Small garages and farm workshops keep asking us for a parts washer that can stand against a wall and be left alone. Think free-standing, with a lid and a pump that circulates water-based cleaner. It has to hold at least 80 litres with the parts lying clear of the liquid and dripping back into it. Parts weigh up to 15 kg. We'd sell about 4,000 a year at a middle price. The wall bay is 1,300 mm long and 650 mm deep, lid open or shut, with cupboards starting 1,700 mm above the floor. People work standing, so put the rim between 850 and 1,100 mm. Two people carry it in empty, so keep it under 40 kg. A 300 mm tall bucket, 15 kg when full, should stand underneath, off the floor, to catch the old cleaner.

The user aims the stream with one hand and it stays put. I want 7 litres a minute where it comes out, and customers must be able to fit their own G1/4 spouts. Grit must not reach the pump, and cleaning whatever stops it can't need tools. Power is an ordinary grounded 120 V, 60 Hz outlet with ground fault protection, and everything gets splashed. The lid should lift with 40 N or less and stay up by itself, even if someone tugs its edge with 80 N while the washer is full. If there's a fire it must fall shut on its own before it reaches 85 °C. A full washer also has to take an 80 N sideways push at the rim.

We're a general metal fabricator: cutting, pressing, folding, rolling, welding, machining and painting in house. Outside we have the usual moulders, foundries, platers, spring and rubber firms, and catalogue suppliers.

# The design

## What the bay and the bucket leave

The bucket needs 300 mm under the drain and the rim must stay below 1,100 mm, so a shallow, long basin suits better than a deep one. I take 1,092 x 521 x 269 mm, with its underside at 700 mm and its rim at 969 mm. Inside it measures 1,062 x 519 mm, or 0.551 m², so 91 L stands 165 mm deep. The tray's top lies 169 mm above the floor, which leaves 93 L below it.

The load cases:

- **Standing full:** 91 kg of cleaner, plus 15 kg on the tray and 15 kg on the shelf.
- **Push:** 80 N at the rim, 969 mm up.
- **Tug:** 80 N at the open lid's edge, 541 mm from the hinge.

## Main choices

| Choice | Taken | Alternative | Why it loses |
|---|---|---|---|
| Support | four legs and a shelf | closed lower cabinet | 2.0 m² of 1 mm panels weighs 16 kg; less the 4 kg of legs, the washer reaches at least 45 kg |
| Basin | folded and welded | deep drawn | 4,000 a year does not carry a draw die this large |
| Pump | submerged | dry, below the floor | adds a joint under the full head of cleaner |
| Open lid | 66°, leaning forward | 110°, leaning back | reaches 185 mm behind the hinge, so about 710 mm deep, and won't fall shut |
| Lid prop | telescoping stay | folding knee | see below |
| Lid prop | telescoping stay | gas strut | keeps pushing the lid up in a fire |

The stay's end pins are 260 mm apart with the lid open and 206 mm with it shut. Two 130 mm knee links would then sag 79 mm, to the level of the tray's top, and strike it. A rod that slides in a channel stays up under the lid.

## Holding the lid, then letting it go

The lid with its stiffener weighs about 5.3 kg. At 66° its weight acts 120 mm from the hinge, and the stay's line passes 61 mm from it: 52 N x 120 / 61 = 102 N of thrust. The tug adds 80 x 541 / 61 = 710 N, so the stay must take about 800 N.

When the lid is up, a spring drops a pawl in front of the rod's end. To shut it, the user eases the lid up, presses the pawl's button and lowers the lid. A keeper pin over the rod stops the stay from folding.

The pawl's pin carries two rollers in open notches that slope at 25°. The thrust tries to push them out, and a fusible link holds them in. With the pawl pushing at 5°, the link takes tan 25° - tan 5° = 0.38 of the thrust: about 39 N at rest and 308 N under the tug. I buy a 350 N link that parts at 74 °C. The rollers then leave the notches and the lid falls.

The stay is pinned to a fork on the rear wall. A 20 mm square tube behind the 1 mm wall takes the fork's moment.

## Getting cleaner to the part

Cleaner passes a filter cover, a foam pad and the housing cover into the pump. A connector with O-rings leads to an elbow with a G1/4 thread, and a bendable spout screws into that. The narrowest bore is the connector's 7.2 mm. At 8 L/min the speed there is 133 mL/s / 40.7 mm² = 3.3 m/s, which costs 0.55 m of head. At the pump's open flow of 18.9 L/min it would cost about 3 m, so that flow will not reach the nozzle.

Bending the spout loads the elbow. A seat clamps it to the housing 60 mm above the connector, and a fin props it from the other side.

The filter cover slides up out of two rails by hand. A 0.8 mm detent keeps it from floating off.

## Keeping liquid and mains apart

The pump housing hangs in a window in the right end wall, and a switch box outside is screwed through to it. Lands squeeze a foam gasket on each face of the wall from 3 to 2 mm. The lowest screw hole starts 12 mm above the fill and the window 25 mm above. A two-pole switch breaks live and neutral, a 1 A fuse protects the lead, and earth runs unswitched to a stud on the wall. A gland seals the pump's lead.

## Pieces and processes

| Pieces | Material | Process and what it asks |
|---|---|---|
| Basin, ends, shelf; ledges | DC01, 1 mm; 1.5 mm | laser, brake, powder coat; open corners, flanges for the welds |
| Lid, stiffener; hinge leaf; doubler | DC01, 0.8; 1.2; 2 mm | laser, brake, curled knuckles with room for paint |
| Tray and its angles | DC01, 1.2 mm | turret punch, brake; one hole size, each field on a 25 x 30 mm grid, with the angles clear of the holes |
| Legs; brackets and wall ties; lid lugs | DC01, 1.2; 2.5; 1.5 mm | dies, since each repeats two or four times per washer; shallow ribs |
| Wall fork; stay channel and pawl | DC01, 2; 1.2 mm | laser, formed over a mandrel; fork painted, others zinc plated |
| Drain boss, wall brace, stay rod | S235 | turned; sawn; sawn and drilled; stock sections |
| Hinge pin; pawl spring; rollers | 304; 301; brass | headed wire; coiled wire; turned |
| Pump housing, both covers, basket | PP | moulded; 2 mm walls, draft |
| Elbow and its seat; switch box | PP-GF30; flame-retardant ABS | moulded; cores or slides for side holes |
| Connector | acetal | turned; no parting line across a seal |
| Filter pad, wall gaskets | foam | steel-rule die |

Bought in: pump, spout, fusible link, rocker switch, fuse holder, cord and plug, cord bushing, gland, earth terminals, drain plug, release button, spacers, O-rings, label, pins and fasteners. The stand uses 24 equal M6 x 12 screws.

## Order of assembly

1. Weld ledges, fork, hinge leaf, brace, wall ties, brackets, boss, ends and earth stud to the basin; coat. Weld and coat the lid and the tray.
2. Bolt on the rear legs, then the shelf, then the front legs. Fit the drain plug.
3. Join the lid with the hinge pin. Pin the stay together on the bench, then to wall and lid.
4. Fill the pump housing, hang it in the window, connect earth, and screw on the wired switch box.
5. Snap on the covers, screw in the spout, stick on the label, and tilt in the tray.

## Check against the brief

| Target | Verdict |
|---|---|
| 80 L under the parts | met: 91 L, just below the tray's sheet |
| 15 kg of parts | to be tested: about 40 MPa if spread; 15 kg on a 50 mm spot would dish a bare deck by up to 13 mm, so five angles underneath cut its free span from 428 to 165 mm and the dish to 13 x (165 / 428)² = 2 mm; the sheet between them then sees 95 to 140 MPa and a loaded angle about 70 MPa, while DC01 may yield from 140 MPa, so the tray needs a grade with a higher guaranteed yield point |
| 1,300 x 650 mm bay | met: 1,224 x 558 mm, wall ties included |
| Under 1,700 mm | met: 1,465 mm with the lid propped, 1,476 mm when it is eased up off the pawl |
| Rim 850 to 1,100 mm | met: 969 mm |
| Under 40 kg | to be checked once the floor frame and the other changes are drawn: estimated 33 to 36 kg without them, which leaves them 4 kg |
| Bucket 300 mm, 15 kg | height met: 348 mm from shelf to plug; load to be tested |
| 7 L/min | to be tested: about 8 expected |
| G1/4 | met: the elbow is tapped G1/4, 15 mm deep, for a 12 mm thread |
| Stream stays aimed | to be tested on the swivel spout named below, which must also turn with one hand |
| Grit kept from the pump | missed for fine grit: gaps of about 0.2 mm at the filter cover's rails bypass the pad and need a soft seal that lets the cover slide, whose shape and drag have to be worked out; the rest to be tested |
| Filter without tools | met: slides out by hand; the gap to the tray is only 30 mm, so it is easier with the tray lifted out |
| 120 V outlet, splashes | supply met: 0.36 A on a grounded 15 A plug; splash sealing to be tested, and leakage too, which must stay under the 4 mA where ground fault protection may trip |
| Lid lifts with 40 N | met: 52 N x 285 / 541 = 27 N, about 30 N with the stay |
| 80 N tug | link met: 308 of 350 N; tipping met: full, it takes (324 + 893) x 218 / 1,465 = 181 N; the rest of the load path to be tested |
| Shuts before 85 °C | missed if the spout stands up, or if a part is taller than 89 mm (99 mm from tray to rim, less the 10 mm stiffener) or stands under the stay and reaches it, as the lid lands on them; a swivel spout that stays clear of the shut lid's stiffener and stay must replace the bendable one, at some cost in reach over tall parts, and its height and reach have to be worked out; the rear hem's lower edge, 87 mm above the tray, marks how high parts and customers' own spouts may stand, and a label below it says so and forbids parts under the stay; with the spout stowed and low parts, to be tested |
| 80 N push, full | likely missed: about 180 MPa expected in the floor at the brackets, while DC01 may yield from 140 MPa; the floor frame must take this load before it is tested |
| Middle price | not costed: parts, tooling and labour have to be priced for 4,000 a year |

Trade-offs I accept, unless a change is named:

- The floor is thin. A 200 N push on a full washer would probably bend it for good, so it must be drained before it is moved. A steel frame between the leg brackets must carry the legs' moment; its section and weight have to be worked out. Filling to the rim also brings the floor close to yield and floods the window, so the left end needs an overflow slot below the level of the screw holes, wide enough for the filling hose and shielded from spray off the tray. Only 12 mm lie between the fill and those holes, so the slot's width and the fill level have to be worked out together.
- The front rim is a plain hem and may give about 15 mm under a 100 N lean.
- Empty and loose, the washer tips at roughly 73 N at the rim: 324 N x 218 / 969. At the open lid's edge 48 N is enough (324 x 218 / 1,465), so two ties, 925 mm up, hold its rear corners to the wall. Under the 80 N tug they share (80 x 1,465 - 324 x 218) / 925 = 50 N. The owner must screw them on, with screws that suit the wall. The brief says free-standing, so the client must still be asked whether that is allowed.
- The spout reaches only to about the middle of the basin.
- The M12 drain takes about half an hour, and the flat floor keeps a film. A full tank fills the bucket six or seven times, and the plug must go back in each time.

The model below doesn't show these yet:

- Needed before release: floor frame, overflow, low spout, rail seal, height label, stronger tray sheet.

design.py (build123d, millimetres) builds the pieces and their assembly, and ends with product, the parts list, where each made piece names the folder of its shop programs. Its other words: bodies: what moves as one, the first standing still; joins: how the copies of a body hold; joints: a tree, each at 0 in the pose drawn; after: joints that move first; holds_by: the pair that keeps a setting, or hand, or load; stops: copies that meet at the end of a range; loops: pins that close a linkage; springs: their two ends; cables: drawn only; order: each copy with the way it comes from, and how far; show: about six seconds of the product at work; flexes: a piece that bends as the hinge; in_place: wound, tied or threaded where it sits; carries: the load of its use; yearly: how many are made in a year; spec: the ratings, loads, sizes and flows of such a product; turn: leaves its place by turning. Part 1 of 2:

FILE: design.py
"""Parts washer, 40 gallon: a welded basin on a bolted stand, a propped lid with a fire link, a pump and a bendable spout."""
from math import asin, atan2, copysign, cos, degrees, hypot, radians, sin, sqrt, tan

from build123d import *


# Basin. Sheet is bent to an inside radius of one thickness, unless one is named.
BASIN_L, BASIN_W, BASIN_H, BASIN_T = 1092, 521, 269, 1
FLOOR_Z = 700
RIM_Z = FLOOR_Z + BASIN_H
HEM, HEM_R = 12, 0.5
END_RIM, END_LIP = 15, 8
END_EAR, END_FLANGE_H = 5, 253  # the ends' weld flanges stop short of the corners and of the lip
WALL_X, WALL_Y = BASIN_L / 2 - END_RIM, BASIN_W / 2 - BASIN_T  # wetted faces
LEDGE_L, LEDGE_W, LEDGE_T, LEDGE_Z = 900, 20, 1.5, RIM_Z - 133
DRAIN_X, DRAIN_HOLE = 340, 18
BOSS_D, BOSS_H, BOSS_PLAY = 26, 16, 0.2
DRAIN_M, DRAIN_PITCH, DRAIN_L, DRAIN_RING = 12, 1.5, 16, (11.8, 3.1)  # M12 x 1.5 x 16 plug on an O-ring
RECESS_D, RECESS_H = 19.6, 2.5
BRACE_W, BRACE_T, BRACE_L, BRACE_TOP = 20, 1.5, 252, RIM_Z - 13  # a tube behind the rear wall takes the stay's moment
TIE_T, TIE_H, TIE_FOOT, TIE_WING, TIE_HOLE, TIE_Z = 2.5, 40, 38, 66, 54, RIM_Z - 44  # wall ties reach past the ends, so that a driver gets at their screws

# Stand
STAND_L, STAND_W = 977, 436
LEG_H, LEG_W, LEG_T, LEG_R, FOOT_W, FOOT_SLIT = 694, 78, 1.2, 2.5, 14, 2
RIB_AT, RIB_Z, RIB_L, RIB_ROOT, RIB_CROWN, RIB_SLOPE = (16, 61), 335, 550, 2.5, 7.5, 43
SLOT_L, SLOT_W, M6_HOLE = 14, 7, 6.6
TOP_BOLTS, TOP_BOLT_Z, SHELF_BOLT, SHELF_BOLT_Z = (21, 57), 679, 39, 314.5
BRACKET_W, BRACKET_H, BRACKET_T = 74, 40, 2.5
BRACKET_FLANGE, BRACKET_TOE, TOE_R = 43, 40, 10  # the flanges reach the walls, and their toes spread the leg's moment into the floor
SHELF_L, SHELF_W, SHELF_H, SHELF_T = STAND_L - 2 * LEG_T, STAND_W - 2 * LEG_T, 25, 1
LEG_BOLTS = [(x, TOP_BOLT_Z, BRACKET_T) for x in TOP_BOLTS] + [(SHELF_BOLT, SHELF_BOLT_Z, SHELF_T)]
CORNER_GAP = 0.6  # a flange stops this far short of the next bend

# Tray and basket
TRAY_L, DECK_W, TRAY_T, TRAY_X, TRAY_Z = 930, 428, 1.2, -59, RIM_Z - 99
TRAY_W, TRAY_EDGE, TRAY_H = 510, 15, TRAY_Z - LEDGE_Z  # the deck stands on two feet, above the 91 L fill
TRAY_HOLE, TRAY_PITCH, TRAY_ROWS, DIAMOND_X = 6, (25, 30), 3, 202
ANGLE_W, ANGLE_H, ANGLE_L, ANGLE_PITCH = 15, 25, 416, DIAMOND_X - 1.5 * TRAY_PITCH[0]  # five angles stiffen the deck, clear of its holes
BASKET_L, BASKET_W, BASKET_H, BASKET_R, BASKET_LIP, BASKET_DRAFT = 200, 90, 45, 18, 4, 4
BASKET_AT, BASKET_HOLE, BASKET_GRID = (-340, -183), 4, (16, 16, 10, 4)

# Lid and hinge. The lid's origin is on the hinge pin.
LID_L, LID_W, LID_H, LID_T, LID_RETURN, LID_OPEN = 1150, 541, 27, 0.8, 10, 66
LID_RELIEF = 11  # the front fold stops this short of the corners, so the punch clears the side returns
HAT_W, HAT_CROWN, HAT_H = 100, 62, 10
HAT_L = 2 * WALL_X - 8  # it drops between the ends, so that the lid lies on the rim
DOUBLER_L, DOUBLER_W, DOUBLER_T = 80, 58, 2  # inside the stiffener, behind the lugs
HINGE_PIN, KNUCKLE_R, KNUCKLES, KNUCKLE_PITCH, KNUCKLE_W, CURL, KNUCKLE_NECK = 4, 2.3, 41, 24.5, 23.5, 300, 4
LEAF_W, LEAF_T, LEAF_NOTCH = 30, 1.2, (BRACE_W + 2, 15)
PIN_HEAD, PIN_HEAD_H, PIN_TAIL, PIN_LEAD, COTTER_HOLE, COTTER_AT = 6.5, 1.5, 5, 0.3, 1.2, 1.5
HINGE_L = (KNUCKLES - 1) * KNUCKLE_PITCH + KNUCKLE_W
KNUCKLE_X = [(k - KNUCKLES // 2) * KNUCKLE_PITCH for k in range(KNUCKLES)]
LID_UNDER = KNUCKLE_R + LID_T  # from the pin down to the face that lies on the rim
CROWN, HAT_Y = LID_UNDER + HAT_H, -(LID_W + KNUCKLE_NECK) / 2
HINGE_Y, HINGE_Z = BASIN_W / 2 + LEAF_T + KNUCKLE_R, RIM_Z + LID_UNDER

# Stay: x runs up it from the wall pin, z from the channel's web toward the lid.
STAY_OFF, STAY_UP, STAY_PIN, STAY_HOLE, PIN_PLAY, STAY_T, LUG_T = 68, 6, 5, 5.3, 0.3, 1.2, 1.5
CHANNEL_W, CHANNEL_H, CHANNEL_FROM, WEB_TO, CHANNEL_TO = 20, 22, 72, 227, 272
HEAD_FROM, HEAD_TOP_FROM, HEAD_H, HEAD_R = 218, 243, 49, 6
ROD, ROD_Z, ROD_TAIL, ROD_MITRE = 12, 7.5, 7, 5
SLIDE_PIN_X, SLIDE_STROKE, LID_EASE = 82, 61, 3  # the lid lifts LID_EASE degrees off the pawl, and shuts on the rim before the slot ends
KEEPER_PIN = (147, 16.2)  # the rod slides between this pin and the web, so the stay can't fold
LID_PIN = (258, 41)
LINK_C, LINK_W, LINK_LAP, LINK_T = 25, 11, (16, 24, 5), 0.8
SPACER_D, SPACER_L, SIDE_SPACER_L, SIDE_PLAY = 8, 7.5, 2.5, 0.1  # they keep link and rod in the middle
PAWL_PIN = (LID_PIN[0], LID_PIN[1] - LINK_C)
ROLLER_D, ROLLER_L, ROLLER_FLANGE = 16, 4.5, 19
NOTCH_SLOPE, JAW_Z, SHOULDER_Z = 25, 16.5, 11  # the link holds a third of the thrust; when it melts, the rollers run off this slope
PAWL_L, PAWL_TAIL, PAWL_W, PAWL_H, PAWL_EYE, PAWL_LIFT, PAWL_SWING = 98, 8, ROD, 14, 7.5, 12, 16  # web and flanges all meet the rod
PAWL_TILT = degrees(asin((PAWL_PIN[1] - STAY_T) / hypot(PAWL_L, PAWL_EYE)) - atan2(PAWL_EYE, PAWL_L))
ROD_TO = 160.2  # a tenth short of the pawl's nose
BUTTON_X, BUTTON_D, BUTTON_H, BUTTON_HOLE = -21, 12, 15, 3.5  # the thumb's release, in the opening above the web
SPRING_WIRE, SPRING_R, SPRING_PITCH, SPRING_COILS, SPRING_LEGS, SPRING_FREE = 1, 3.4, 1.05, 2, (12, 28), 25  # wound up SPRING_FREE degrees
SPRING_FROM = PAWL_TILT + degrees(asin((PAWL_EYE - STAY_T - SPRING_WIRE / 2) / hypot(SPRING_LEGS[0], SPRING_R)) - atan2(SPRING_R, SPRING_LEGS[0]))
SPRING_TURN = 360 * SPRING_COILS + 90 + degrees(asin((SPRING_R + (SPACER_D + SPRING_WIRE) / 2) / LINK_C)) - SPRING_FROM
LUG_W, LUG_FOOT, LUG_R, LUG_GAP = 22, 18, 6, 21.5
LUG_EYE = STAY_OFF - CROWN - LID_PIN[1]
FORK_T, FORK_GAP, FORK_TOP, FORK_BOTTOM, FORK_EYE_R = 2, 13, RIM_Z - 14, RIM_Z - 62, 8
FORK_TAB_L, FORK_TAB_W, FORK_SLIT, FORK_TOE = 68, 20, 1.5, (26, 36)
WALL_PIN_Y = HINGE_Y - (STAY_OFF - ROD_Z) * sin(radians(LID_OPEN)) - STAY_UP * cos(radians(LID_OPEN))
WALL_PIN_Z = HINGE_Z - (STAY_OFF - ROD_Z) * cos(radians(LID_OPEN)) + STAY_UP * sin(radians(LID_OPEN))
FORK_EYE = (WALL_Y - WALL_PIN_Y, WALL_PIN_Z - FORK_BOTTOM)

# Pump unit: x runs to the rear, y up, z from the housing's mouth to the end wall.
WALL, DRAFT, M4_HOLE = 2, 1, 4.5
UNIT_Y, UNIT_Z = 168, RIM_Z - 136
HOUSING_W, HOUSING_H, HOUSING_D, HOUSING_R, HOUSING_BACK_R = 160, 230, 78, 30, 5
BEAD, BEAD_H, FIT = 1, 2, 0.2  # the cover snaps over this bead
SKIRT, BARB, BARB_L, BARB_AT = 8, 0.8, 14, (-75, 75)
KEY_L = 12  # a key on the bead lets the cover on one way only
PUMP_W, PUMP_H, PUMP_D, PUMP_R, PUMP_Y = 72, 80, 60, 6, -56
FENCE_H, FENCE_T, RIB_H = 12, 1.4, 10
EAR_X, EAR_Y, EAR_W, EAR_T, POST_D, POST_H, POST_HOLE = 44, 24, 12, 3, 7.5, 13, 2.8  # the pump's ears are screwed to two posts
OUTLET_Y, OUTLET_Z, PORT_L, PORT_BORE = -70, 37, 12, 18.4
FILTER_W, FILTER_D, FILTER_R, FILTER_Y, FILTER_EAR, RAIL_L = 94, 13, 6, -63, 4, 66
RAIL_LEAD = (1.2, 7)  # ramps on the rails' lips and on the ears
DETENT_H, DETENT_W, DETENT_L = 0.8, 4, 14  # it keeps the filter cover from floating up its rails
FILTER_HOLE, INLET_HOLE, FILTER_PITCH, FILTER_ROWS, PAD_W, PAD_T = 6, 11, 13, 6, 91, 8
FILTER_GRID = (FILTER_PITCH, FILTER_PITCH, FILTER_ROWS, FILTER_ROWS)
CONNECTOR_L, CONNECTOR_STEP, CONNECTOR_BORE, CONNECTOR_PLAY, CONNECTOR_LEAD = 43, 13, 7.2, 0.2, 0.8
BIG_RING, SMALL_RING, GROOVE_W, GROOVE_H, GROOVE_AT = (14, 2.65), (10, 2.65), 3.6, 2.1, (6, 31, 38)
ELBOW_X, ELBOW_D, ELBOW_H, ELBOW_REACH, ELBOW_NECK = -106, 20, 75, 44, 16
SOCKET_D, SOCKET_L, ELBOW_BORE, ELBOW_COLLAR, ELBOW_COLLAR_T = 14.4, 18, 10, 25, 2.5
G14, G14_PITCH, G14_CORE, G14_L, G14_DEPTH = 13.16, 1.337, 11.8, 12, 15  # G1/4 to ISO 228
SPOUT_RING, SPOUT_RECESS_D, SPOUT_RECESS_H = (13.2, 1.8), 17.6, 1.4
FIN_T, FIN_H = 2.5, 72  # it props the elbow on the housing, against the seat
SEAT_W, SEAT_H, SEAT_T, SEAT_Y, SEAT_BOLT = 54, 24, 3, -10, 21
SEAT_GAP = 0.3  # under its feet, so that the screws draw the seat onto the elbow
SIDE_X = -HOUSING_W / 2 + OUTLET_Z * tan(radians(DRAFT))  # the housing's front face at the outlet
WINDOW_W, WINDOW_H, WINDOW_R, WINDOW_Y, PLINTH_H, GLAND_HOLE = 60, 34, 3, 75, 6, 16.2  # for an M16 gland
BOX_W, BOX_H, BOX_D, BOX_R, BOX_FLANGE, BOX_Y, BOX_BOLTS = 84, 60, 42, 5, (128, 66), 67, (110, 40, 2, 2)
GASKET_T, GASKET_OPEN, LAND_D, LAND_H, REST_Y = 3, (78, 54), 9, 2, -85  # the screws seat on lands, which squeeze each gasket by a third
BOX_PORT_Z, SWITCH_CUT, BUSH_HOLE, BUSH_FLATS, STUD_Y = 23, (19.4, 22), 14, 12.6, 49
FUSE_HOLE, FUSE_FLATS, FUSE_L, FUSE_Y, SWITCH_Y = 12.8, 12, 28, 14, -12  # fuse and switch pass each other, with room for their terminals
WEEP_X, WEEP_W, WEEP_H = 20, 4, 3  # a drain in the box's lower wall

# Spout, from the shoulder of its G1/4 thread
HOSE_D, HOSE_BORE, FERRULE_D, FERRULE_L, SPOUT_BASE, NOZZLE_L, NOZZLE_BORE = 15, 9, 17, 17, 48, 37, 8
SPOUT_STOW, SPOUT_AIM = 95, 80  # it bends down under the lid, and its tip toward the tray
HOSE_PATH = [(0, 0, 0), (4, 0, 48), (31, 1, 108), (42, 7, 194), (53, 14, 280), (62, 16, 345), (62, 16, 397)]

UP = (Align.CENTER, Align.CENTER, Align.MIN)
DOWN = (Align.CENTER, Align.CENTER, Align.MAX)
DIAGONAL = Plane((0, 0, 0), z_dir=(1, -1, 0))


def folded(t, *points, r=None):
    """The section of a sheet of thickness t, from the corners of its middle line."""
    with BuildSketch() as section:
        with BuildLine():
            FilletPolyline(*points, radius=(r or t) + t / 2)
        trace(line_width=t)
    return section.sketch


def knuckle(t, side):
    """The section of a hinge knuckle that starts above (1) or below (-1) its pin and curls toward +x."""
    with BuildSketch() as section:
        with BuildLine():
            CenterArc((0, 0), KNUCKLE_R + t / 2, side * 90, -side * CURL)
        trace(line_width=t)
    return section.sketch


def pan(length, width, height, t):
    """A panel with four edges turned down and open corners; its top is at z = 0."""
    with BuildPart() as part:
        for plane, span, run in ((Plane.XZ, length, width), (Plane.YZ, width, length)):
            with BuildSketch(plane):
                add(folded(t, (t / 2 - span / 2, -height), (t / 2 - span / 2, -t / 2), (span / 2 - t / 2, -t / 2), (span / 2 - t / 2, -height)))
            extrude(amount=run / 2 - 2 * t - CORNER_GAP, both=True)
    return part.part


def drafted(width, height, radius, depth, draft=DRAFT, start=0):
    """A rounded block that narrows along +z."""
    with BuildPart() as block:
        with BuildSketch(Plane.XY.offset(start)):
            RectangleRounded(width, height, radius)
        extrude(amount=depth, taper=draft)
    return block.part


# ---- Basin


def make_basin():
    t, top = BASIN_T, BASIN_H - BASIN_T - HEM_R
    y = BASIN_W / 2 - t / 2
    with BuildPart() as basin:
        with BuildSketch(Plane.YZ):
            add(folded(t, (-y, top), (-y, t / 2), (y, t / 2), (y, top)))
        extrude(amount=BASIN_L / 2, both=True)
        with BuildSketch(Plane.YZ):  # hems, between the end panels
            with BuildLine():
                fold = CenterArc((WALL_Y - HEM_R, top), HEM_R + t / 2, 0, 180)
                Line(fold @ 1, ((fold @ 1).X, BASIN_H - HEM))
            trace(line_width=t)
            mirror(about=Plane.YZ)
        extrude(amount=WALL_X - CORNER_GAP, both=True)
        with Locations((DRAIN_X, 0, 0)):
            Hole(DRAIN_HOLE / 2)
    return basin.part


def end_notches():
    """Where the weld flanges leave an end panel, with their bend reliefs."""
    with BuildSketch() as notches:
        with Locations((0, BASIN_T)):
            Rectangle(2 * (WALL_Y - END_EAR + CORNER_GAP), 5 * BASIN_T)
        with Locations((0, BASIN_T + END_EAR + END_FLANGE_H / 2)), GridLocations(2 * WALL_Y, 0, 2, 1):
            Rectangle(5 * BASIN_T, END_FLANGE_H + 2 * CORNER_GAP)
    return notches.sketch


def make_left_end():
    """Origin: on the wetted face, level with the basin's underside; rim and weld flanges point to +x."""
    t, y = BASIN_T, WALL_Y - BASIN_T / 2
    with BuildPart() as end:
        with BuildSketch(Plane.XZ):
            add(folded(t, (t / 2, t), (t / 2, BASIN_H - t / 2), (END_RIM - t / 2, BASIN_H - t / 2), (END_RIM - t / 2, BASIN_H - END_LIP)))
        extrude(amount=WALL_Y, both=True)
        fillet(end.edges().filter_by(Axis.X).group_by(Axis.Z)[0], t)
        with BuildSketch(Plane.YZ):
            add(end_notches())
        extrude(amount=t, mode=Mode.SUBTRACT)
        with BuildSketch(Plane.XZ):
            add(folded(t, (t / 2, 5 * t), (t / 2, 1.5 * t), (END_RIM, 1.5 * t)))
        extrude(amount=WALL_Y - END_EAR, both=True)
        with BuildSketch(Plane.XY.offset(t + END_EAR)):
            add(folded(t, (END_RIM, -y), (t / 2, -y), (t / 2, y), (END_RIM, y)))
        extrude(amount=END_FLANGE_H)
    return end.part


def make_right_end():
    with BuildPart() as end:
        add(make_left_end())
        with BuildSketch(Plane.YZ):
            with Locations((UNIT_Y, UNIT_Z - FLOOR_Z + WINDOW_Y)):
                RectangleRounded(WINDOW_W, WINDOW_H, WINDOW_R)
            with Locations((UNIT_Y, UNIT_Z - FLOOR_Z + BOX_Y)), GridLocations(*BOX_BOLTS):
                Circle(M4_HOLE / 2)
        extrude(amount=BASIN_T, mode=Mode.SUBTRACT)
    return end.part


def make_ledge():
    t = LEDGE_T
    with BuildPart() as ledge:
        with BuildSketch(Plane.YZ):
            add(folded(t, (t / 2, -LEDGE_W), (t / 2, -t / 2), (LEDGE_W, -t / 2)))
        extrude(amount=LEDGE_L / 2, both=True)
    return ledge.part


def make_drain_boss():
    with BuildPart() as boss:
        Cylinder(BOSS_D / 2, BOSS_H, align=DOWN)
        chamfer(boss.edges().group_by(Axis.Z)[0], 0.5)
        Cylinder((DRAIN_HOLE - BOSS_PLAY) / 2, BASIN_T, align=UP)
        Hole(DRAIN_M / 2)
        with Locations((0, 0, -BOSS_H)):
            Cylinder(RECESS_D / 2, RECESS_H, align=UP, mode=Mode.SUBTRACT)
    return boss.part


def make_wall_brace():
    with BuildPart() as brace:
        with BuildSketch():
            RectangleRounded(BRACE_W, BRACE_W, 2 * BRACE_T)
            offset(amount=-BRACE_T, mode=Mode.SUBTRACT)
        extrude(amount=-BRACE_L)
    return brace.part


def make_wall_tie():
    """Origin: the basin's outer rear corner; the wing points to +x and lies on the workshop's wall."""
    t = TIE_T
    with BuildPart() as tie:
        with BuildSketch():
            add(folded(t, (-TIE_FOOT, t / 2), (-t / 2, t / 2), (-t / 2, BRACE_W - t / 2), (TIE_WING, BRACE_W - t / 2)))
        extrude(amount=TIE_H / 2, both=True)
        fillet(tie.edges().filter_by(Axis.Y).group_by(Axis.X)[-1], LUG_R)
        with Locations(Plane.XZ), Locations((TIE_HOLE, 0)):
            Hole(M6_HOLE / 2)
    return tie.part


# ---- Stand


def rib(depth):
    """A round rib that stands toward -y on the surface which lies this deep in the leg's sheet."""
    root, crown, slope = RIB_ROOT + depth, RIB_CROWN - depth, radians(RIB_SLOPE)
    half = (root + crown) * sin(slope)
    with BuildSketch() as section:
        with BuildLine():
            foot = JernArc((half, depth), (-1, 0), root, RIB_SLOPE)
            top = JernArc(foot @ 1, foot % 1, crown, -RIB_SLOPE)
            Polyline(top @ 1, (0, depth + LEG_T), (half, depth + LEG_T), (half, depth))
        make_face()
    with BuildPart() as bead:
        revolve(section.sketch.moved(Pos(Z=RIB_L / 2)), Axis((0, 0, RIB_L / 2), (0, -1, 0)), 180)
        mirror(about=Plane.XY)
        with BuildSketch():
            add(section.sketch)
            mirror(about=Plane.YZ)
        extrude(amount=RIB_L / 2, both=True)
    return bead.part


def leg_form(depth, past=0):
    """All that lies inside the surface which is this deep in the leg's sheet."""
    with BuildPart() as form:
        with Locations((depth, depth, depth)):
            Box(LEG_W + past - depth, LEG_W + past - depth, LEG_H + past - depth, align=Align.MIN)
        fillet([e for e in form.edges() if e.distance_to((depth, depth, depth)) < 0.1], LEG_R + LEG_T - depth)
        with Locations(*[place for x in RIB_AT for place in (Pos(x, 0, RIB_Z), Location((0, x, RIB_Z), (0, 0, -90)))]):
            add(rib(depth))
    return form.part


def make_leg():
    """Origin: the outer corner, on the floor."""
    bend = LEG_R + LEG_T
    toe = LEG_W - FOOT_W + bend
    with BuildPart() as leg:
        add(leg_form(0))
        add(leg_form(LEG_T), mode=Mode.SUBTRACT)
        with BuildSketch():  # the feet are mitred at both ends
            Polygon((FOOT_W, FOOT_W), (toe, FOOT_W), (LEG_W, bend), (LEG_W, LEG_W), (bend, LEG_W), (FOOT_W, toe), align=None)
            Rectangle(4 * FOOT_W, FOOT_SLIT, rotation=45)
        extrude(amount=bend, mode=Mode.SUBTRACT)
        for plane, side in ((Plane.XZ, -1), (Plane.YZ, 1)):
            with BuildSketch(plane):
                with Locations(*[(x, z) for x, z, _ in LEG_BOLTS]):
                    SlotOverall(SLOT_L, SLOT_W)
            extrude(amount=side * LEG_T, mode=Mode.SUBTRACT)
    return leg.part

def make_leg_bracket():
    """Origin: the outer corner, level with the basin's underside."""
    t, start = BRACKET_T, 2 * BRACKET_T + BRACKET_T
    with BuildPart() as bracket:
        with BuildSketch(Plane.YZ.offset(start)):
            add(folded(t, (t / 2, -BRACKET_H), (t / 2, -t / 2), (-BRACKET_FLANGE, -t / 2)))
        extrude(amount=BRACKET_W - start)
        with Locations((BRACKET_W, -t, 0)):
            Box(BRACKET_TOE, BRACKET_FLANGE - t, t, align=(Align.MIN, Align.MAX, Align.MAX))
        fillet(bracket.edges().filter_by(Axis.Z).group_by(Axis.X)[-1], TOE_R)
        with BuildSketch(Plane.XZ):
            with Locations(*[(x - LEG_T, TOP_BOLT_Z - FLOOR_Z) for x in TOP_BOLTS]):
                Circle(M6_HOLE / 2)
        extrude(amount=-t, mode=Mode.SUBTRACT)
        mirror(about=DIAGONAL)
        with BuildSketch(Plane.XY.offset(-BRACKET_H)):
            add(folded(t, (start, t / 2), (t / 2, t / 2), (t / 2, start)))
        extrude(amount=BRACKET_H - 2 * t)
    return bracket.part


def make_shelf():
    with BuildPart() as shelf:
        add(pan(SHELF_L, SHELF_W, SHELF_H, SHELF_T))
        for plane, span in ((Plane.XZ, STAND_L), (Plane.YZ, STAND_W)):
            with BuildSketch(plane):
                with Locations((0, -SHELF_H / 2)), GridLocations(span - 2 * SHELF_BOLT, 0, 2, 1):
                    Circle(M6_HOLE / 2)
            extrude(amount=STAND_L, both=True, mode=Mode.SUBTRACT)
    return shelf.part


# ---- Tray and basket

DIAMOND = [(i * TRAY_PITCH[0], j * TRAY_PITCH[1]) for j in range(-TRAY_ROWS, TRAY_ROWS + 1) for i in range(abs(j) - TRAY_ROWS, TRAY_ROWS - abs(j) + 1)]


def make_tray():
    t, y = TRAY_T, DECK_W / 2 - TRAY_T / 2
    with BuildPart() as tray:
        add(pan(TRAY_L, DECK_W, TRAY_EDGE, t))
        with BuildSketch(Plane.YZ):
            add(folded(t, (y, -TRAY_EDGE), (y, t / 2 - TRAY_H), (TRAY_W / 2, t / 2 - TRAY_H)))
            mirror(about=Plane.YZ)
        extrude(amount=TRAY_L / 2 - 2 * t - CORNER_GAP, both=True)
        with BuildSketch():
            with GridLocations(2 * DIAMOND_X, 0, 2, 1), Locations(*DIAMOND):
                Circle(TRAY_HOLE / 2)
        extrude(amount=-TRAY_T, mode=Mode.SUBTRACT)
    return tray.part


def make_tray_angle():
    """Origin: the middle of the face that lies under the deck."""
    t, x = TRAY_T, TRAY_T / 2 - ANGLE_W / 2
    with BuildPart() as angle:
        with BuildSketch(Plane.XZ):
            add(folded(t, (ANGLE_W / 2, -t / 2), (x, -t / 2), (x, -ANGLE_H)))
        extrude(amount=ANGLE_L / 2, both=True)
    return angle.part


def basket_room():
    with BuildPart() as room:
        add(drafted(BASKET_L - 2 * WALL, BASKET_W - 2 * WALL, BASKET_R - WALL, BASKET_H - WALL, BASKET_DRAFT))
        fillet(room.edges().group_by(Axis.Z)[-1], 2 * WALL)
    return room.part

def make_basket():
    """Drawn mouth down."""
    with BuildPart() as basket:
        add(drafted(BASKET_L, BASKET_W, BASKET_R, BASKET_H, BASKET_DRAFT))
        fillet(basket.edges().group_by(Axis.Z)[-1], 3 * WALL)
        add(drafted(BASKET_L + 2 * BASKET_LIP, BASKET_W + 2 * BASKET_LIP, BASKET_R + BASKET_LIP, WALL))
        add(basket_room(), mode=Mode.SUBTRACT)
        with Locations((0, 0, BASKET_H)), GridLocations(*BASKET_GRID):
            Hole(BASKET_HOLE / 2, WALL)
    return basket.part


# ---- Lid and hinge


def make_lid():
    t = LID_T
    top, low, short = t / 2 - LID_UNDER, t / 2 - KNUCKLE_R - LID_H, 2 * t + CORNER_GAP
    x, y = LID_L / 2 - t / 2, t / 2 - LID_W
    with BuildPart() as lid:
        with BuildSketch(Plane.XZ.offset(KNUCKLE_NECK)):
            add(folded(t, (LID_RETURN - LID_L / 2, low), (-x, low), (-x, top), (x, top), (x, low), (LID_L / 2 - LID_RETURN, low)))
        extrude(amount=LID_W - KNUCKLE_NECK - short)
        with BuildSketch(Plane.YZ):
            add(folded(t, (LID_RETURN - LID_W, low), (y, low), (y, top), (-KNUCKLE_NECK, top)))
        extrude(amount=LID_L / 2 - short, both=True)
        a, b, run = LID_L / 2 - short, short - LID_W, LID_RETURN - 2 * t
        with BuildSketch(Plane.XY.offset(low)):  # the returns are mitred
            Polygon((a, b - CORNER_GAP), (a + CORNER_GAP, b), (a + CORNER_GAP - run, b + run), (a - run, b - CORNER_GAP + run), align=None)
            mirror(about=Plane.YZ)
        extrude(amount=t, both=True, mode=Mode.SUBTRACT)
        with Locations((0, -LID_W, -KNUCKLE_R)), GridLocations(LID_L, 0, 2, 1):
            Box(2 * LID_RELIEF, 2 * short, 2 * short, mode=Mode.SUBTRACT)
        with BuildSketch(*[Plane.YZ.offset(x) for x in KNUCKLE_X[1::2]]):
            add(knuckle(t, -1))
            with Locations((-KNUCKLE_NECK / 2, top)):
                Rectangle(KNUCKLE_NECK, t)
        extrude(amount=KNUCKLE_W / 2, both=True)
    return lid.part


def make_stiffener():
    """Origin: the middle of the face that lies on the lid."""
    t, y = LID_T, HAT_CROWN / 2 - LID_T / 2
    with BuildPart() as hat:
        with BuildSketch(Plane.YZ):
            add(folded(t, (-HAT_W / 2, -t / 2), (-y, -t / 2), (-y, t / 2 - HAT_H), (y, t / 2 - HAT_H), (y, -t / 2), (HAT_W / 2, -t / 2)))
        extrude(amount=HAT_L / 2, both=True)
    return hat.part


def make_doubler():
    with BuildPart() as doubler:
        Box(DOUBLER_L, DOUBLER_W, DOUBLER_T, align=UP)
    return doubler.part


def make_hinge_leaf():
    """Origin on the pin; the plate lies above it and runs to -y."""
    with BuildPart() as leaf:
        with Locations((0, -(LEAF_W + KNUCKLE_NECK) / 2, KNUCKLE_R)):
            Box(HINGE_L, LEAF_W - KNUCKLE_NECK, LEAF_T, align=UP)
        with Locations((0, LEAF_NOTCH[1] / 2 - LEAF_W, KNUCKLE_R)):  # clears the wall brace
            Box(*LEAF_NOTCH, LEAF_T, align=UP, mode=Mode.SUBTRACT)
        with BuildSketch(*[Plane.YZ.offset(x) for x in KNUCKLE_X[::2]]):
            add(knuckle(LEAF_T, 1))
            with Locations((-KNUCKLE_NECK / 2, KNUCKLE_R + LEAF_T / 2)):
                Rectangle(KNUCKLE_NECK, LEAF_T)
        extrude(amount=KNUCKLE_W / 2, both=True)
    return leaf.part


def make_hinge_pin():
    with BuildPart() as pin:
        Cylinder(PIN_HEAD / 2, PIN_HEAD_H, align=DOWN)
        Cylinder(HINGE_PIN / 2, HINGE_L + PIN_TAIL, align=UP)
        chamfer(pin.edges().group_by(Axis.Z)[-1], PIN_LEAD)
        with Locations(Plane.YZ), Locations((0, HINGE_L + COTTER_AT)):
            Hole(COTTER_HOLE / 2)
    return pin.part


# ---- Stay


def slide_at(lid_angle):
    """How far the rod is drawn out of the channel, from the propped position."""
    a, off = radians(lid_angle), STAY_OFF - ROD_Z
    reach = hypot(LID_PIN[0] + STAY_UP * (1 - cos(a)) + off * sin(a), STAY_OFF - LID_PIN[1] - off * cos(a) - STAY_UP * sin(a))
    return sqrt(reach**2 - (LID_PIN[1] - ROD_Z) ** 2) - LID_PIN[0]


def channel_side():
    x, z = PAWL_PIN
    r, slope, foot = (ROLLER_D + PIN_PLAY) / 2, radians(NOTCH_SLOPE), 2 * STAY_T
    touch = (x + r * cos(slope), z + r * sin(slope))
    jaw = (touch[0] + (touch[1] - JAW_Z) * tan(slope), JAW_Z)
    with BuildSketch() as side:
        Polygon((CHANNEL_FROM, foot), (WEB_TO, foot), (WEB_TO, 2 * foot), (x - r, SHOULDER_Z), (x - r, z), touch, jaw, (CHANNEL_TO, JAW_Z),
                (CHANNEL_TO, HEAD_H), (HEAD_TOP_FROM, HEAD_H), (HEAD_FROM, CHANNEL_H), (CHANNEL_FROM, CHANNEL_H), align=None)
        fillet(side.vertices().filter_by(lambda v: v.Y >= CHANNEL_H), HEAD_R)
        with Locations(PAWL_PIN):
            Circle(r, mode=Mode.SUBTRACT)
        with Locations(KEEPER_PIN, LID_PIN):
            Circle(STAY_HOLE / 2, mode=Mode.SUBTRACT)
        end = SLIDE_PIN_X - slide_at(LID_EASE) - STAY_PIN / 2
        with Locations((end + (SLIDE_STROKE + STAY_HOLE) / 2, ROD_Z)):
            SlotOverall(SLIDE_STROKE + STAY_HOLE, STAY_HOLE, mode=Mode.SUBTRACT)
    return side.sketch


def trough(width, t, rise):
    """The section of a channel's web and its two bends."""
    y = width / 2 - t / 2
    return folded(t, (-y, rise), (-y, t / 2), (y, t / 2), (y, rise))


def make_stay_channel():
    with BuildPart() as channel:
        with BuildSketch(Plane.XZ.offset(CHANNEL_W / 2)):
            add(channel_side())
        extrude(amount=-STAY_T)
        mirror(about=Plane.XZ)
        with BuildSketch(Plane.YZ.offset(CHANNEL_FROM)):
            add(trough(CHANNEL_W, STAY_T, 2.5 * STAY_T))
        extrude(amount=WEB_TO - CHANNEL_FROM)
    return channel.part


def make_stay_rod():
    """Its top is cut square to the pawl's thrust, so that the pawl neither jams nor creeps out."""
    lean = ROD / 2 * tan(radians(ROD_MITRE))
    with BuildPart() as rod:
        with BuildSketch(Plane.XZ):
            Polygon((-ROD_TAIL, -ROD / 2), (ROD_TO + lean, -ROD / 2), (ROD_TO - lean, ROD / 2), (-ROD_TAIL, ROD / 2), align=None)
            with Locations((0, 0), (SLIDE_PIN_X, 0)):
                Circle(STAY_HOLE / 2, mode=Mode.SUBTRACT)
        extrude(amount=ROD / 2, both=True)
    return rod.part


def make_stay_pawl():
    """Origin on its pin."""
    with BuildPart() as pawl:
        with BuildSketch(Plane.YZ.offset(-PAWL_L)):
            with Locations((0, -PAWL_EYE)):
                add(trough(PAWL_W, STAY_T, PAWL_H))
        extrude(amount=PAWL_L + PAWL_TAIL)
        fillet(pawl.edges().filter_by(Axis.Y).group_by(Axis.Z)[-1], LUG_R)
        with Locations(Plane.XZ):
            Hole(STAY_HOLE / 2)
        with Locations((BUTTON_X, 0)):
            Hole(BUTTON_HOLE / 2)
    return pawl.part


def make_stay_roller():
    """The flange runs between pawl and cheek."""
    with BuildPart() as roller:
        Cylinder(ROLLER_FLANGE / 2, SIDE_SPACER_L, align=UP)
        Cylinder(ROLLER_D / 2, ROLLER_L, align=UP)
        Hole(STAY_HOLE / 2)
    return roller.part


def spring_path():
    """One leg presses the pawl's web, the other leans on the lid pin's spacer."""
    with BuildLine() as path:
        coil = Helix(SPRING_PITCH, SPRING_PITCH * SPRING_TURN / 360, SPRING_R)
        PolarLine(coil @ 0, SPRING_LEGS[0], -90)
        PolarLine(coil @ 1, SPRING_LEGS[1], SPRING_TURN + 90)
    return path.wire()


def make_pawl_spring():
    path = spring_path()
    with BuildPart() as spring:
        with BuildSketch(Plane(path @ 0, z_dir=path % 0)):
            Circle(SPRING_WIRE / 2)
        sweep(path=path)
    return spring.part


def make_lid_lug():
    """The foot lies on z = 0 and points to +y."""
    t = LUG_T
    with BuildPart() as lug:
        with BuildSketch(Plane.YZ):
            add(folded(t, (LUG_FOOT, t / 2), (t / 2, t / 2), (t / 2, LUG_EYE + FORK_EYE_R)))
        extrude(amount=LUG_W / 2, both=True)
        fillet(lug.edges().filter_by(Axis.Y).group_by(Axis.Z)[-1] + lug.edges().filter_by(Axis.Z).group_by(Axis.Y)[-1], LUG_R)
        with Locations(Plane.XZ), Locations((0, LUG_EYE)):
            Hole(STAY_HOLE / 2)
    return lug.part


def fork_cheek():
    """x: out from the wall, y: up. The weld tab is cut out of its lower part."""
    (x, y), top, foot = FORK_EYE, FORK_TOP - FORK_BOTTOM, 2 * FORK_T
    notch = FORK_TAB_W + FORK_SLIT
    with BuildSketch() as cheek:
        Polygon((foot, notch), (FORK_TOE[0], notch), (FORK_TOE[0], 0), (FORK_TOE[1], 0), (x + FORK_EYE_R + 3, y + FORK_EYE_R), (FORK_TOE[0], y + FORK_EYE_R), (2 * foot, top), (foot, top), align=None)
        fillet(cheek.vertices().sort_by(Axis.X)[-1], FORK_EYE_R)
        with Locations((FORK_TOE[0] - LUG_R, FORK_TAB_W / 2)):
            Circle(FORK_TAB_W / 2 + FORK_SLIT, mode=Mode.SUBTRACT)
        with Locations(FORK_EYE):
            Circle(STAY_HOLE / 2, mode=Mode.SUBTRACT)
    return cheek.sketch


def fork_tabs():
    with BuildSketch() as tabs:
        with Locations((0, FORK_TAB_W / 2)):
            SlotOverall(FORK_TAB_L, FORK_TAB_W)
        with Locations((0, FORK_TAB_W + FORK_SLIT)):  # the neck between the bend reliefs
            Rectangle(FORK_GAP - 3 * FORK_T, 4 * FORK_SLIT)
    return tabs.sketch


def make_wall_fork():
    """The base lies on z = 0, y runs up the wall."""
    t, top, notch = FORK_T, FORK_TOP - FORK_BOTTOM, FORK_TAB_W + FORK_SLIT
    with BuildPart() as fork:
        with BuildSketch(Plane.ZY.offset(FORK_GAP / 2)):
            add(fork_cheek())
        extrude(amount=t)
        mirror(about=Plane.YZ)
        with BuildSketch(Plane.XZ.offset(-top)):
            add(trough(FORK_GAP + 2 * t, t, 2.5 * t))
        extrude(amount=top - notch)
        with BuildSketch():
            add(fork_tabs())
        extrude(amount=t)
    return fork.part


# ---- Pump unit

OUTLET_HOLE = Plane((-HOUSING_W / 2, OUTLET_Y, OUTLET_Z), x_dir=(0, 0, 1), z_dir=(-1, 0, 0))
SEAT = Location((ELBOW_X, SEAT_Y, OUTLET_Z), (0, DRAFT, 0)) * Location(Plane((0, 0, 0), x_dir=(0, 0, 1), z_dir=(-1, 0, 0)))  # square to the drafted face
SEAT_OFF = (SIDE_X - ELBOW_X) * cos(radians(DRAFT)) - SEAT_GAP


def housing_room():
    with BuildPart() as room:
        add(drafted(HOUSING_W - 2 * WALL, HOUSING_H - 2 * WALL, HOUSING_R - WALL, HOUSING_D - WALL))
        fillet(room.edges().group_by(Axis.Z)[-1], HOUSING_BACK_R - WALL)
        with BuildSketch(Plane.XY.offset(HOUSING_D - WALL)):  # ribs behind the gasket
            with Locations((0, BOX_Y)), GridLocations(0, BOX_H, 1, 2):
                Rectangle(HOUSING_W, FENCE_T)
        extrude(amount=-RIB_H, taper=DRAFT / 2, mode=Mode.SUBTRACT)
    return room.part


def housing_side_holes():
    with BuildPart() as holes:
        with Locations(OUTLET_HOLE):
            Cylinder(ELBOW_D / 2 + FIT, 4 * WALL)
        with Locations(SEAT * Pos(Z=-SEAT_OFF)), GridLocations(2 * SEAT_BOLT, 0, 2, 1):
            Cylinder(M4_HOLE / 2, 4 * WALL)
    return holes.part


def make_pump_housing():
    back = HOUSING_D - WALL
    with BuildPart() as housing:
        add(drafted(HOUSING_W, HOUSING_H, HOUSING_R, HOUSING_D))
        fillet(housing.edges().group_by(Axis.Z)[-1], HOUSING_BACK_R)
        add(drafted(HOUSING_W + 2 * BEAD, HOUSING_H + 2 * BEAD, HOUSING_R + BEAD, BEAD_H, 0))
        with Locations((HOUSING_W / 2, 0)):
            Box(2 * (BEAD + WALL), KEY_L, BEAD_H, align=UP)
        add(housing_room(), mode=Mode.SUBTRACT)
        with BuildSketch(Plane.XY.offset(back)):  # the pump sits in this fence
            with Locations((0, PUMP_Y)):
                RectangleRounded(PUMP_W + 2 * FIT + 2 * FENCE_T, PUMP_H + 2 * FIT + 2 * FENCE_T, PUMP_R + FIT + FENCE_T)
        extrude(amount=-FENCE_H, taper=DRAFT / 2)
        with BuildSketch(Plane.XY.offset(back)):
            with Locations((0, PUMP_Y)):
                RectangleRounded(PUMP_W + 2 * FIT, PUMP_H + 2 * FIT, PUMP_R + FIT)
        extrude(amount=-FENCE_H, taper=-DRAFT / 2, mode=Mode.SUBTRACT)
        with BuildSketch(Plane.XY.offset(back)):
            with Locations((0, PUMP_Y + EAR_Y)), GridLocations(2 * EAR_X, 0, 2, 1):
                Circle(POST_D / 2)
                Circle(POST_HOLE / 2, mode=Mode.SUBTRACT)
        extrude(amount=-POST_H, taper=DRAFT / 2)
        with Locations((0, WINDOW_Y, HOUSING_D)):  # the plinth that hangs in the window
            add(drafted(WINDOW_W - 2 * FIT, WINDOW_H - 2 * FIT, WINDOW_R, PLINTH_H))
            add(drafted(WINDOW_W - 2 * FIT - 2 * FENCE_T, WINDOW_H - 2 * FIT - 2 * FENCE_T, WINDOW_R - FENCE_T, PLINTH_H, -DRAFT), mode=Mode.SUBTRACT)
            Hole(GLAND_HOLE / 2, WALL)
        with Locations((0, BOX_Y, HOUSING_D)), GridLocations(*BOX_BOLTS):
            Cylinder(LAND_D / 2, LAND_H, align=UP)
            Hole(M4_HOLE / 2, WALL + LAND_H)
        with Locations((0, REST_Y, HOUSING_D)), GridLocations(BOX_BOLTS[0], 0, 2, 1):  # two more lands lean on the wall
            Cylinder(LAND_D / 2, LAND_H, align=UP)
        add(housing_side_holes(), mode=Mode.SUBTRACT)
    return housing.part


COVER_W, COVER_H, COVER_R = HOUSING_W + 2 * (BEAD + FIT), HOUSING_H + 2 * (BEAD + FIT), HOUSING_R + BEAD + FIT  # inside the skirt
RAIL_X = FILTER_W / 2 + FILTER_EAR + FIT


def barb_windows(depth):
    """The tool reaches the barbs through these slits"""
    with BuildPart() as windows:
        with Locations(*[(side * (COVER_W / 2 - BARB / 2 - FIT), y, BEAD_H + FIT / 2) for side in (1, -1) for y in BARB_AT]):
            Box(2 * BARB, BARB_L, depth, align=DOWN)
    return windows.part


def rail_windows(depth):
    """The room under the rails' lips, which opens toward the top."""
    y, z, (rise, run) = RAIL_L / 2, -2 * WALL - FIT, RAIL_LEAD
    with BuildPart() as windows:
        with BuildSketch(Plane.YZ.offset(RAIL_X)):
            with Locations((FILTER_Y, z)):
                Polygon((-y, 0), (y - run, 0), (y, -rise), (y, depth), (-y, depth), align=None)
        extrude(amount=1 - FILTER_EAR)
        mirror(about=Plane.YZ)
    return windows.part


def key_notch():
    return Pos(X=COVER_W / 2) * drafted(4 * WALL, KEY_L + 1, WALL / 2, SKIRT, -3 * DRAFT)

def make_housing_cover():
    """Origin: the inner face, which lies on the housing's mouth."""
    x, catch = COVER_W / 2, BEAD_H + FIT / 2
    with BuildPart() as cover:
        add(drafted(COVER_W + 2 * WALL, COVER_H + 2 * WALL, COVER_R + WALL, SKIRT + WALL, -DRAFT, -WALL))
        fillet(cover.edges().group_by(Axis.Z)[0], WALL / 2)
        add(drafted(COVER_W, COVER_H, COVER_R, SKIRT, -DRAFT), mode=Mode.SUBTRACT)
        with BuildSketch(*[Plane.XZ.offset(y) for y in BARB_AT]):
            Polygon((x - BARB, catch), (x + 1, catch), (x + 1, SKIRT - 1), (x + FIT, SKIRT - 1), (x - BARB, catch + 1), align=None)
            mirror(about=Plane.YZ)
        extrude(amount=BARB_L / 2, both=True)
        add(barb_windows(3 * WALL), mode=Mode.SUBTRACT)
        add(key_notch(), mode=Mode.SUBTRACT)
        lip, top = RAIL_X - FILTER_EAR + 1, -3 * WALL - FIT
        with BuildSketch(Plane.XZ.offset(-FILTER_Y)):  # rails for the filter cover
            Polygon((RAIL_X, -WALL), (RAIL_X, top + WALL), (lip, top + WALL), (lip, top), (RAIL_X + WALL - FIT, top), (RAIL_X + WALL, -WALL), align=None)
            mirror(about=Plane.YZ)
        extrude(amount=RAIL_L / 2, both=True)
        add(rail_windows(3 * WALL), mode=Mode.SUBTRACT)
        with Locations((0, FILTER_Y - FILTER_W / 2 - FENCE_T / 2, -WALL)):  # it slides down onto this stop
            Box(RAIL_L, FENCE_T, WALL, align=DOWN)
        with BuildSketch(Plane.YZ):  # and its top edge snaps under this detent
            with Locations((FILTER_Y + FILTER_W / 2 + FIT, -WALL)):
                Polygon((0, 0), (DETENT_H, -DETENT_H), (2 * DETENT_H, -DETENT_H), (DETENT_W, 0), align=None)
        extrude(amount=DETENT_L / 2, both=True)
        with Locations((0, FILTER_Y, 0)), GridLocations(*FILTER_GRID):
            Hole(INLET_HOLE / 2, WALL)
    return cover.part


def filter_room():
    """Ribs hold the pad off the holes, so that its whole face takes dirt."""
    with BuildPart() as room:
        add(drafted(FILTER_W - 2 * WALL, FILTER_W - 2 * WALL, FILTER_R - WALL, FILTER_D - WALL))
        with Locations((0, 0, PAD_T)), GridLocations(FILTER_PITCH, 0, FILTER_ROWS - 1, 1):
            Box(FENCE_T, FILTER_W, FILTER_D, align=UP, mode=Mode.SUBTRACT)
    return room.part


def make_filter_cover():
    with BuildPart() as cover:
        add(drafted(FILTER_W, FILTER_W, FILTER_R, FILTER_D))
        fillet(cover.edges().group_by(Axis.Z)[-1], WALL)
        with BuildSketch(Plane.YZ):  # ears, with a ramp at each end
            y, (rise, run) = FILTER_W / 2 - FILTER_R, RAIL_LEAD
            Polygon((-y, 0), (y, 0), (y, WALL - rise), (y - run, WALL), (run - y, WALL), (-y, WALL - rise), align=None)
        extrude(amount=FILTER_W / 2 + FILTER_EAR, both=True)
        add(filter_room(), mode=Mode.SUBTRACT)
        with Locations((0, 0, FILTER_D)), GridLocations(*FILTER_GRID):
            Hole(FILTER_HOLE / 2, WALL)
    return cover.part


def make_filter_pad():
    return drafted(PAD_W, PAD_W, FILTER_R, PAD_T, 0)


GROOVE_D = (PORT_BORE - 2 * GROOVE_H, SOCKET_D - 2 * GROOVE_H, SOCKET_D - 2 * GROOVE_H)


def make_connector():
    with BuildPart() as connector:
        Cylinder((PORT_BORE - CONNECTOR_PLAY) / 2, CONNECTOR_STEP, align=UP)
        Cylinder((SOCKET_D - CONNECTOR_PLAY) / 2, CONNECTOR_L, align=UP)
        ends = connector.edges().filter_by(GeomType.CIRCLE).group_by(Axis.Z)
        chamfer(ends[0] + ends[-1], CONNECTOR_LEAD)
        for z, d in zip(GROOVE_AT, GROOVE_D):
            with BuildSketch(Plane.XY.offset(z)):
                Circle(PORT_BORE)
                Circle(d / 2, mode=Mode.SUBTRACT)
            extrude(amount=GROOVE_W / 2, both=True, mode=Mode.SUBTRACT)
        Hole(CONNECTOR_BORE / 2)
    return connector.part

def elbow_cores(past=0):
    """The upright bore and the socket."""
    low = WALL + 1 - ELBOW_D / 2
    with BuildPart() as upright:
        with BuildSketch(Plane.XZ):
            Polygon((0, low), (ELBOW_BORE / 2, low), (G14_CORE / 2, ELBOW_H - G14_DEPTH - 3), (G14_CORE / 2, ELBOW_H - SPOUT_RECESS_H),
                    (SPOUT_RECESS_D / 2, ELBOW_H - SPOUT_RECESS_H), (SPOUT_RECESS_D / 2, ELBOW_H + past), (0, ELBOW_H + past), align=None)
        revolve(axis=Axis.Z)
    with BuildPart() as socket:
        with BuildSketch():
            floor = ELBOW_REACH - SOCKET_L
            Polygon((0, 0), (ELBOW_REACH + past, 0), (ELBOW_REACH + past, SOCKET_D / 2 + 0.5), (ELBOW_REACH, SOCKET_D / 2 + 0.5), (ELBOW_REACH - 1.5, SOCKET_D / 2),
                    (floor, SOCKET_D / 2), (floor, ELBOW_BORE / 2), (0, ELBOW_BORE / 2 - 0.5), align=None)
        revolve(axis=Axis.X)
    return upright.part, socket.part


def make_elbow(tapped=True):
    """Origin where the two bores meet; the socket points to +x."""
    collar, fin = (SIDE_X - ELBOW_X - width / 2 * tan(radians(DRAFT)) for width in (ELBOW_COLLAR, FIN_T))
    seat = SEAT_Y - SEAT_H / 2 - OUTLET_Y
    with BuildPart() as elbow:
        with BuildSketch(Plane.XZ):
            Polygon((0, -ELBOW_D / 2 - 0.5), (ELBOW_NECK / 2, -ELBOW_D / 2), (ELBOW_D / 2 - 1, -ELBOW_NECK / 2 - 0.5), (ELBOW_D / 2 - 1, seat - 6), (ELBOW_D / 2, seat - 2), (ELBOW_D / 2, ELBOW_H), (0, ELBOW_H), align=None)
        revolve(axis=Axis.Z)
        with BuildSketch():
            Polygon((0, 0), (ELBOW_REACH, 0), (ELBOW_REACH, ELBOW_D / 2), (collar, ELBOW_D / 2), (collar - 0.1, ELBOW_COLLAR / 2), (collar - ELBOW_COLLAR_T + 0.3, ELBOW_COLLAR / 2),
                    (collar - ELBOW_COLLAR_T, ELBOW_NECK / 2), (0, ELBOW_NECK / 2), align=None)
        revolve(axis=Axis.X)
        with BuildSketch(Plane.XZ):
            Rectangle(fin, FIN_H, align=Align.MIN)
        extrude(amount=FIN_T / 2, both=True)
        for core in elbow_cores():
            add(core, mode=Mode.SUBTRACT)
        if tapped:
            with Locations((0, 0, ELBOW_H)):
                Hole(G14 / 2, G14_DEPTH)
    return elbow.part


def saddle(r):
    """A round of radius r about the elbow, with drafted legs down to the housing."""
    a = radians(2 * DRAFT)
    x, z = r * cos(a), r * sin(a)
    foot = x + (SEAT_OFF + z) * tan(a)
    with BuildSketch() as section:
        with BuildLine():
            Polyline((-x, z), (-foot, -SEAT_OFF), (foot, -SEAT_OFF), (x, z))
            ThreePointArc((x, z), (0, r), (-x, z))
        make_face()
    return section.sketch


def make_elbow_seat():
    """Origin on the elbow's upright axis, which runs along y."""
    with BuildPart() as seat:
        with BuildSketch(Plane.XZ):
            add(saddle(ELBOW_D / 2 + SEAT_T))
            with Locations((0, SEAT_T / 2 - SEAT_OFF)):
                Rectangle(SEAT_W, SEAT_T)
            add(saddle(ELBOW_D / 2), mode=Mode.SUBTRACT)
        extrude(amount=SEAT_H, both=True)
        add(drafted(SEAT_W, SEAT_H, 3, SEAT_OFF + ELBOW_D, start=-SEAT_OFF), mode=Mode.INTERSECT)
        with GridLocations(2 * SEAT_BOLT, 0, 2, 1):
            Hole(M4_HOLE / 2)
    return seat.part


BOX_SIDE = BOX_W / 2 - BOX_PORT_Z * tan(radians(DRAFT))
SWITCH_PORT = Location((-BOX_SIDE, SWITCH_Y, BOX_PORT_Z), (0, DRAFT, 0)) * Location(Plane((0, 0, 0), x_dir=(0, 1, 0), z_dir=(-1, 0, 0)))
REAR_PORTS = Location((BOX_SIDE, 0, BOX_PORT_Z), (0, -DRAFT, 0)) * Location(Plane((0, 0, 0), x_dir=(0, 1, 0), z_dir=(1, 0, 0)))
FUSE_PORT, CORD_PORT = (Pos(Y=y) * REAR_PORTS for y in (FUSE_Y, SWITCH_Y))


def box_room():
    with BuildPart() as room:
        add(drafted(BOX_W - 2 * WALL, BOX_H - 2 * WALL, BOX_R - WALL, BOX_D - WALL))
        fillet(room.edges().group_by(Axis.Z)[-1], WALL / 2)
        with Locations((WEEP_X, -BOX_H / 2)):
            add(drafted(WEEP_W, 5 * WALL, WALL / 2, WEEP_H, 3 * DRAFT))
    return room.part


def box_ports():
    """Cut-outs for the rocker switch, and for the cord's strain relief bushing and the fuse holder."""
    with BuildPart() as switch:
        with Locations(SWITCH_PORT):
            Box(*SWITCH_CUT, 3 * WALL)
    with BuildPart() as rear:
        for port, hole, flats in ((CORD_PORT, BUSH_HOLE, BUSH_FLATS), (FUSE_PORT, FUSE_HOLE, FUSE_FLATS)):
            with BuildSketch(Plane(port)):
                Circle(hole / 2)
                Rectangle(hole + 1, flats, mode=Mode.INTERSECT)
            extrude(amount=1.5 * WALL, both=True)
    return switch.part, rear.part


def make_switch_box():
    with BuildPart() as box:
        add(drafted(BOX_W, BOX_H, BOX_R, BOX_D))
        fillet(box.edges().group_by(Axis.Z)[-1], 1.5 * WALL)
        add(drafted(*BOX_FLANGE, BOX_R, WALL))
        add(box_room(), mode=Mode.SUBTRACT)
        for port in box_ports():
            add(port, mode=Mode.SUBTRACT)
        with GridLocations(*BOX_BOLTS):
            Cylinder(LAND_D / 2, LAND_H, align=DOWN)
            Hole(M4_HOLE / 2)
    return box.part


def make_wall_gasket():
    """Closed-cell EPDM, round the window and round each screw."""
    with BuildPart() as gasket:
        with BuildSketch():
            RectangleRounded(*BOX_FLANGE, BOX_R)
            RectangleRounded(*GASKET_OPEN, WINDOW_R, mode=Mode.SUBTRACT)
            with GridLocations(*BOX_BOLTS):
                Circle(LAND_D / 2, mode=Mode.SUBTRACT)
        extrude(amount=GASKET_T)
    return gasket.part


# ---- Bought parts

M6_WASHER, M4_WASHER, FLAT_WASHER_T, SEAL_WASHER_T, TERMINAL_T, STUD_FLANGE = 1.6, 0.9, 1, 2, 0.75, 1
GLAND_M, GLAND_PITCH, GLAND_THREAD, GLAND_H, CORD_D = 16, 1.5, 7, 23, 7.8
SWITCH_TABS, FUSE_TABS = [(0, -5.5), (0, 5.5), (7, -5.5), (7, 5.5)], (-3, 3)
SWITCH_DEPTH, SWITCH_TAB_L, SWITCH_TILT = 12.5, 7.5, 10


def make_screw(d, length, head, high):
    with BuildPart() as screw:
        Cylinder(head / 2, high, align=UP)
        fillet(screw.edges().group_by(Axis.Z)[-1], 0.55 * high)
        Cylinder(d / 2, length, align=DOWN)
        chamfer(screw.edges().group_by(Axis.Z)[0], d / 10)
        with Locations((0, 0, high)), PolarLocations(0, 2, angular_range=180):
            Box(d, d / 5, 0.6 * high, align=DOWN, mode=Mode.SUBTRACT)
    return screw.part


def make_nut(d, flats, high, nylon=0):
    with BuildPart() as nut:
        with BuildSketch():
            RegularPolygon(flats / 2, 6, major_radius=False)
            Circle(d / 2, mode=Mode.SUBTRACT)
        extrude(amount=high)
        if nylon:
            Cylinder(flats / 2 - 0.3, high + nylon, align=UP)
            Hole(d / 2)
    return nut.part


def make_washer(bore, outside, t, split=False):
    with BuildPart() as washer:
        Cylinder(outside / 2, t, align=UP)
        Hole(bore / 2)
        if split:
            with Locations(Location((outside / 2, 0, t / 2), (30, 0, 0))):
                Box(outside / 2, 0.3, 4 * t, mode=Mode.SUBTRACT)
    return washer.part


def make_o_ring(bore, cord):
    with BuildPart() as ring:
        Torus((bore + cord) / 2, cord / 2)
    return ring.part


def make_clevis_pin(length):
    with BuildPart() as pin:
        Cylinder(STAY_PIN / 2, length, align=DOWN)
        Cylinder(4, 2, align=UP)
        chamfer(pin.edges().group_by(Axis.Z)[0] + pin.edges().group_by(Axis.Z)[-1], 0.8)
        with Locations(Location((0, 0, 2.9 - length), (90, 0, 0))):
            Hole(COTTER_HOLE / 2)
    return pin.part


def make_split_pin():
    """Origin on the clevis pin's axis; the legs are spread round it."""
    with BuildPart() as pin:
        with BuildSketch():
            Rectangle(0.8, STAY_PIN + 2)
            with Locations((0, STAY_PIN / 2 + 1.4)):
                Circle(1.2)
                Circle(0.7, mode=Mode.SUBTRACT)
            with Locations((0, -STAY_PIN / 2 - 0.8)):
                Rectangle(6, 0.5)
        extrude(amount=0.4, both=True)
    return pin.part
